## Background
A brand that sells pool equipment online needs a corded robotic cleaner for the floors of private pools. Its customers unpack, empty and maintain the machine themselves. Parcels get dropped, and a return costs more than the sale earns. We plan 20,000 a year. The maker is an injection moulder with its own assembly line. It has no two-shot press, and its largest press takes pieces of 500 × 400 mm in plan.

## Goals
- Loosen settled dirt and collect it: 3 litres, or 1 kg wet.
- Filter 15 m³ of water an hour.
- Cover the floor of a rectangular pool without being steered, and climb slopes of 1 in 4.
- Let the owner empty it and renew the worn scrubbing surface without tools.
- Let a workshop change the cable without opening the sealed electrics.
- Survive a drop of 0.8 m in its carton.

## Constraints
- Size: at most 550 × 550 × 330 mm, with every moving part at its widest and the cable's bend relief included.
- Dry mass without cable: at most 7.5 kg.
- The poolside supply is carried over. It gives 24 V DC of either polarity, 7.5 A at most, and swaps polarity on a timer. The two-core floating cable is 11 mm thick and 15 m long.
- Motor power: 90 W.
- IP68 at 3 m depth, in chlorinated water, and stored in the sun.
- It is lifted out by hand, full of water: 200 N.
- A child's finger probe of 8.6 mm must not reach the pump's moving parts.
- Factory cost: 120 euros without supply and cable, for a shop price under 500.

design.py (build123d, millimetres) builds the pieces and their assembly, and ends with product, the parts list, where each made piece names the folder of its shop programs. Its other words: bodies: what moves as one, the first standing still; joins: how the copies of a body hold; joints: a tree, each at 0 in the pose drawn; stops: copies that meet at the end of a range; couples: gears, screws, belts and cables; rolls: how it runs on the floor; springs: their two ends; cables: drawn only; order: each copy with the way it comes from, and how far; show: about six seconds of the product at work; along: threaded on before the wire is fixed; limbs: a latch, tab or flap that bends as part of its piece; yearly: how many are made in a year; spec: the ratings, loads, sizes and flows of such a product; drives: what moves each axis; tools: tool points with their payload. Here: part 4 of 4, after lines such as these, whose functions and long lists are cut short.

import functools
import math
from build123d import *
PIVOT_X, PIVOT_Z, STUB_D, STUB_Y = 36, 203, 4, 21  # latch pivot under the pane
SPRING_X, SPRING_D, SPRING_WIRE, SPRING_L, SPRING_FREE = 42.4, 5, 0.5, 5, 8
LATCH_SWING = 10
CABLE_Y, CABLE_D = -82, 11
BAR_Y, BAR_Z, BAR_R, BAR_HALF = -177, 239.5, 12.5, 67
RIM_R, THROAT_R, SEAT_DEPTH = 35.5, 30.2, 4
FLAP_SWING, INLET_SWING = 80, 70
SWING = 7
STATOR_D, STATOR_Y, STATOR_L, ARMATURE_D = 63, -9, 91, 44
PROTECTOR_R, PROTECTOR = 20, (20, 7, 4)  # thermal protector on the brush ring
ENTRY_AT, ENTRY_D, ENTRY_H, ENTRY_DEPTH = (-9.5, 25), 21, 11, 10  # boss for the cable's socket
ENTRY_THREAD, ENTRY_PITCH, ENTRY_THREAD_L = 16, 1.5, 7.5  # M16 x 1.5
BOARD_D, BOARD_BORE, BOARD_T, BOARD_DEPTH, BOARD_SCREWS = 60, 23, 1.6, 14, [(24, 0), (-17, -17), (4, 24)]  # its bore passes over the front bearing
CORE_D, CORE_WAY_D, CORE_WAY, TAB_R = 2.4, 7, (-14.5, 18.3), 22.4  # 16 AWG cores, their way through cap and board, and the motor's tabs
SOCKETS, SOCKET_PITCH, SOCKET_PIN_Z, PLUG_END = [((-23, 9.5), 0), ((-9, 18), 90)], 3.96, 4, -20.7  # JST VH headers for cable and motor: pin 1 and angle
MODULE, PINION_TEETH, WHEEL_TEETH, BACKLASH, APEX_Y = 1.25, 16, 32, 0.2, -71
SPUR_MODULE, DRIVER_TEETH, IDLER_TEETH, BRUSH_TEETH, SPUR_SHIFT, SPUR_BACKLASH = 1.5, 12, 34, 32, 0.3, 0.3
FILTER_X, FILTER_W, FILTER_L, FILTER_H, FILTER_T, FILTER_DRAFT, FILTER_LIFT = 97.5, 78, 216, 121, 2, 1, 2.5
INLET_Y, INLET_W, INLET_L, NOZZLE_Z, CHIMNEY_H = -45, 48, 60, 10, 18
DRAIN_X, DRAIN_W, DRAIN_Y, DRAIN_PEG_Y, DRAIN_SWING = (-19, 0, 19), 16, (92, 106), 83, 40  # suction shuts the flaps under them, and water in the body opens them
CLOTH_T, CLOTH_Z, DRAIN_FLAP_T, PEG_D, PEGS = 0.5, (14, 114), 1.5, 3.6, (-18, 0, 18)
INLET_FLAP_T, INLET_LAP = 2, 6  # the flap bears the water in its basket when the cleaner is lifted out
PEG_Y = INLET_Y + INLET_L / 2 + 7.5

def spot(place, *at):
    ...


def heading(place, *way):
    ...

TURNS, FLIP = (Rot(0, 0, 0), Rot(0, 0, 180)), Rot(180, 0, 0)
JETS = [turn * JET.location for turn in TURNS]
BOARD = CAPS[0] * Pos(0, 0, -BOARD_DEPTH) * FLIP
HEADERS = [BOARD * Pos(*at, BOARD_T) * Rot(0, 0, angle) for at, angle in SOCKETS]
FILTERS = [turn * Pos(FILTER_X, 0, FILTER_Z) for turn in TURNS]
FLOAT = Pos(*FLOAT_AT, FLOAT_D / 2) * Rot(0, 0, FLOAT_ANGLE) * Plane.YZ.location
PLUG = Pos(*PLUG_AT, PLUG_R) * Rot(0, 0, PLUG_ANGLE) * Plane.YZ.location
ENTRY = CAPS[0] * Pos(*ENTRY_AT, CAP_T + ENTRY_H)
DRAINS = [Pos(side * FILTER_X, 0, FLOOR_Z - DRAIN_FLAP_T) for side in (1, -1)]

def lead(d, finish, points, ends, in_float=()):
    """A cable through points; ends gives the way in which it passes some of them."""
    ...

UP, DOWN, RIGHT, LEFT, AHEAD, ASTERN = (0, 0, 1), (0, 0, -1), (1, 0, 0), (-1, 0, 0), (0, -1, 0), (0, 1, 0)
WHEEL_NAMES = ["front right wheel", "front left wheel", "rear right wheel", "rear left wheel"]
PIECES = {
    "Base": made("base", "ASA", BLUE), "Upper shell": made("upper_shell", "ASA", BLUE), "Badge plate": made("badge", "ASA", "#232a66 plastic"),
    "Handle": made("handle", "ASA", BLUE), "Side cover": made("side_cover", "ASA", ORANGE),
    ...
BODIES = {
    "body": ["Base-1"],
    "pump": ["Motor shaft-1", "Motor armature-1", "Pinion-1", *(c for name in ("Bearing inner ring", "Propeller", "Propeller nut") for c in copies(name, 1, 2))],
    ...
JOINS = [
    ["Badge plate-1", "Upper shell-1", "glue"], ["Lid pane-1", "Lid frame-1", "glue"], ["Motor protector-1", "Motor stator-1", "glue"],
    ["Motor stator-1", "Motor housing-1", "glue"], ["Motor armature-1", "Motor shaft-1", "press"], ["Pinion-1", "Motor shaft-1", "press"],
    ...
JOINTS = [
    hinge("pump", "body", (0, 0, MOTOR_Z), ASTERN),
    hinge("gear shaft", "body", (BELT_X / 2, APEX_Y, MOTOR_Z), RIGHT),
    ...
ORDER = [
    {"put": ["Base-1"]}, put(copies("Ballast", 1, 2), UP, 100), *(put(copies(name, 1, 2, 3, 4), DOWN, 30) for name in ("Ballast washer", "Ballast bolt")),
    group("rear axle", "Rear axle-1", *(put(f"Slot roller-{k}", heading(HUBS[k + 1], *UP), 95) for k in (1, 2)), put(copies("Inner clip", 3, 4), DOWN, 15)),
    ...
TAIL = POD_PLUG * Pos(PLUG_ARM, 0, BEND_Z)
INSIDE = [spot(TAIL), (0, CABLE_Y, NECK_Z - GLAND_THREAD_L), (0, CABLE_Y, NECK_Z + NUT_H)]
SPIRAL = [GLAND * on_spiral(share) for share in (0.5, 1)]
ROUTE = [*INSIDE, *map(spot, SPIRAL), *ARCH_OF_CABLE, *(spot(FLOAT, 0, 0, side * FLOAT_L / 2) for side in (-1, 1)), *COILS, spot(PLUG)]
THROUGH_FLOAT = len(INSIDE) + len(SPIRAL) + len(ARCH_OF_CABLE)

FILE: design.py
WAYS = {0: heading(TAIL, *RIGHT), 1: UP, 2: UP, **{len(INSIDE) + k: heading(place, *UP) for k, place in enumerate(SPIRAL)},
        THROUGH_FLOAT: heading(FLOAT, *UP), THROUGH_FLOAT + 1: heading(FLOAT, *UP), len(ROUTE) - 1: heading(PLUG, *UP)}


def board_lead(finish, socket, pin, corners, last_way):
    """A core from its pin of a plug on the board, through corners given on the board."""
    points = [spot(HEADERS[socket], pin * SOCKET_PITCH, PLUG_END, SOCKET_PIN_Z), *(spot(BOARD, *at) for at in corners)]
    return lead(CORE_D, finish, points, {0: heading(HEADERS[socket], 0, -1, 0), len(corners): heading(BOARD, *last_way)})


SOCKET_Z, TAB_Z = ENTRY.position.Y + ENTRY_THREAD_L - 0.5 - BOARD.position.Y, STATOR_Y - BOARD.position.Y
CORES = [board_lead(finish, 0, pin, [(CORE_WAY[0] + x, -CORE_WAY[1], 0), *((ENTRY_AT[0] + x, -ENTRY_AT[1], z) for z in (-BOARD_DEPTH - 1, SOCKET_Z))], DOWN)
         for pin, x, finish in ((0, -1.7, "red plastic"), (1, 1.7, "black plastic"))]
MOTOR_LEADS = [board_lead("red plastic", 1, 0, [(19, 11, 7), (19, -7, 9), (6, -15, 8), (-9, -10, 13), (-17, 3, 15), (-17, 15, 17), (-PROTECTOR[0] / 2, PROTECTOR_R, TAB_Z)], RIGHT),
               lead(CORE_D, "red plastic", [spot(BOARD, *at) for at in ((PROTECTOR[0] / 2, PROTECTOR_R, TAB_Z), (19, 14, TAB_Z), (TAB_R, 3.15, TAB_Z))], {0: RIGHT, 2: UP}),
               board_lead("black plastic", 1, 1, [(22, 15, 7), (25, -4, 8), (12, -20, 11), (-10, -19, 15), (-TAB_R, -3.15, TAB_Z)], ASTERN)]

product = {
    "name": "MRT1000 pool cleaner",
    "yearly": 20000,
    "pieces": PIECES, "bodies": BODIES, "joins": JOINS, "joints": JOINTS, "order": ORDER,
    "drives": [{"joint": "pump", "by": ["Motor stator-1", "Motor armature-1"], "rated": 0.25, "peak": 0.55, "speed": 16800}],
    "tools": [{"on": f"Filter basket-{k}", "at": spot(place, 0, 20, FILTER_T), "payload_kg": 0.5} for k, place in enumerate(FILTERS, 1)],
    "couples": [{"follows": "gear shaft", "drive": "pump", "ratio": -PINION_TEETH / WHEEL_TEETH, "between": ["Bevel wheel-1", "Pinion-1"]},
                {"follows": "transfer shaft", "drive": "gear shaft", "between": ["Large pulley-1", "Small pulley-1"], "belt": "Brush belt-1"},
                {"follows": "idler", "drive": "transfer shaft", "ratio": -DRIVER_TEETH / IDLER_TEETH, "between": ["Idler-1", "Transfer gear-1"]},
                {"follows": "brush", "drive": "idler", "ratio": -IDLER_TEETH / BRUSH_TEETH, "between": ["Brush gear-1", "Idler-1"]}],
    "stops": [*({"joint": "steering", "at": at, "between": ["Slot roller-2", "Base-1"]} for at in (-SWING, 0)),
              *({"joint": name, "at": at, "between": [f"Outlet flap-{k}", f"{other}-{k}"]} for k, name in ((1, "front flap"), (2, "rear flap"))
                for at, other in ((0, "Duct right half"), (FLAP_SWING, "Outlet bezel"))),
              *({"joint": name, "at": at, "between": [f"Latch-{k}", "Lid pane-1"]} for k, name in ((1, "right latch"), (2, "left latch")) for at in (0, LATCH_SWING))],
    "springs": [{"copy": f"Latch spring-{k}", "from": ["lid", spot(turn, SPRING_X, 0, PIVOT_Z + 0.5 + SPRING_L)], "to": [name, spot(turn, SPRING_X, 0, PIVOT_Z + 0.5)]}
                for k, name, turn in zip((1, 2), ("right latch", "left latch"), TURNS)],
    "limbs": [*({"name": name, "of": f"Inlet flap-{k}", "box": [[-INLET_W, INLET_Y - INLET_L, -1], [INLET_W, PEG_Y - 5, INLET_FLAP_T + 1]],
                 "at": spot(FILTERS[k - 1], 0, PEG_Y - 5, CHIMNEY_H + INLET_FLAP_T), "axis": heading(FILTERS[k - 1], *LEFT), "range": [0, INLET_SWING]}
                for k, name in ((1, "right inlet"), (2, "left inlet"))),
              *({"name": name, "of": f"Drain flap-{k}", "box": [[-FILTER_W, DRAIN_PEG_Y + 5, -1], [FILTER_W, DRAIN_Y[1] + 10, DRAIN_FLAP_T + 1]],
                 "at": spot(DRAINS[k - 1], 0, DRAIN_PEG_Y + 5, 0), "axis": list(LEFT), "range": [0, DRAIN_SWING]}
                for k, name in ((1, "right drain"), (2, "left drain")))],
    # The jet pushes it along, and no wheel is driven.
    "rolls": {"along": list(AHEAD), "wheels": [[name, f"Tyre-{k}"] for k, name in enumerate(WHEEL_NAMES, 1)]},
    # Rails: 24 V, 7.5 A at most, of either polarity, from the poolside supply through the plug, the floating cable (2 x 16 AWG) and the pod's connector (12 A) to J1 of the board;
    #   3.3 V, 10 mA, from the board's bridge D2 to D5 and its regulator U1.
    # Pump motor, 3.75 A rated and 7.5 A peak: driven by the supply's reversing bridge, through J1, the board's two planes, J2 (10 A) and two leads to its tags.
    #   The protector in the red lead cuts a stalled or hot motor.
    # Pitch and roll: accelerometer U3 on the board, read by U2, which reports them along the cable by switching Q1.
    # There is no brake, encoder or fan. Fuse and current limit are in the supply. The stop is its mains switch, which cuts the only rail that drives.
    "cables": [lead(CABLE_D, "#e6e2d6 plastic", ROUTE, WAYS, (THROUGH_FLOAT, THROUGH_FLOAT + 1)), *CORES, *MOTOR_LEADS],
    "show": [{"move": {"pump": -720, "rear flap": FLAP_SWING, "steering": -SWING, "right inlet": INLET_SWING, "left inlet": INLET_SWING}, "seconds": 0.8},
             {"move": {"pump": -4320, "roll": 300}, "seconds": 2, "steady": True},
             {"move": {"pump": -3600, "rear flap": 0, "front flap": FLAP_SWING, "steering": 0}, "seconds": 0.8},
             {"move": {"pump": 0, "roll": 0}, "seconds": 2, "steady": True},
             {"move": {"front flap": 0, "right inlet": 0, "left inlet": 0}, "seconds": 0.6}],
    "spec": {"grams": 6500, "volts": 24, "watts": 90, "ip": 68, "depth_m": 3, "rpm": 2800, "use": "wet, outdoor",
             "loads": [{"on": "Handle-1", "newtons": 200, "way": list(UP), "at": [0, BAR_Y, BAR_Z]},  # lifted out full of water
                       {"joint": "brush", "newton_metres": 0.8}],  # jammed, with the belt slipping
             "flows": [{"of": "water", "bar": 0.05, "in": spot(FILTERS[k], 0, INLET_Y, -8), "out": spot(JETS[k], 0, -10, -SEAT_DEPTH - 3), "open": {inlet: INLET_SWING, flap: FLAP_SWING}}
                       for k, (inlet, flap) in enumerate((("right inlet", "front flap"), ("left inlet", "rear flap")))]},
}
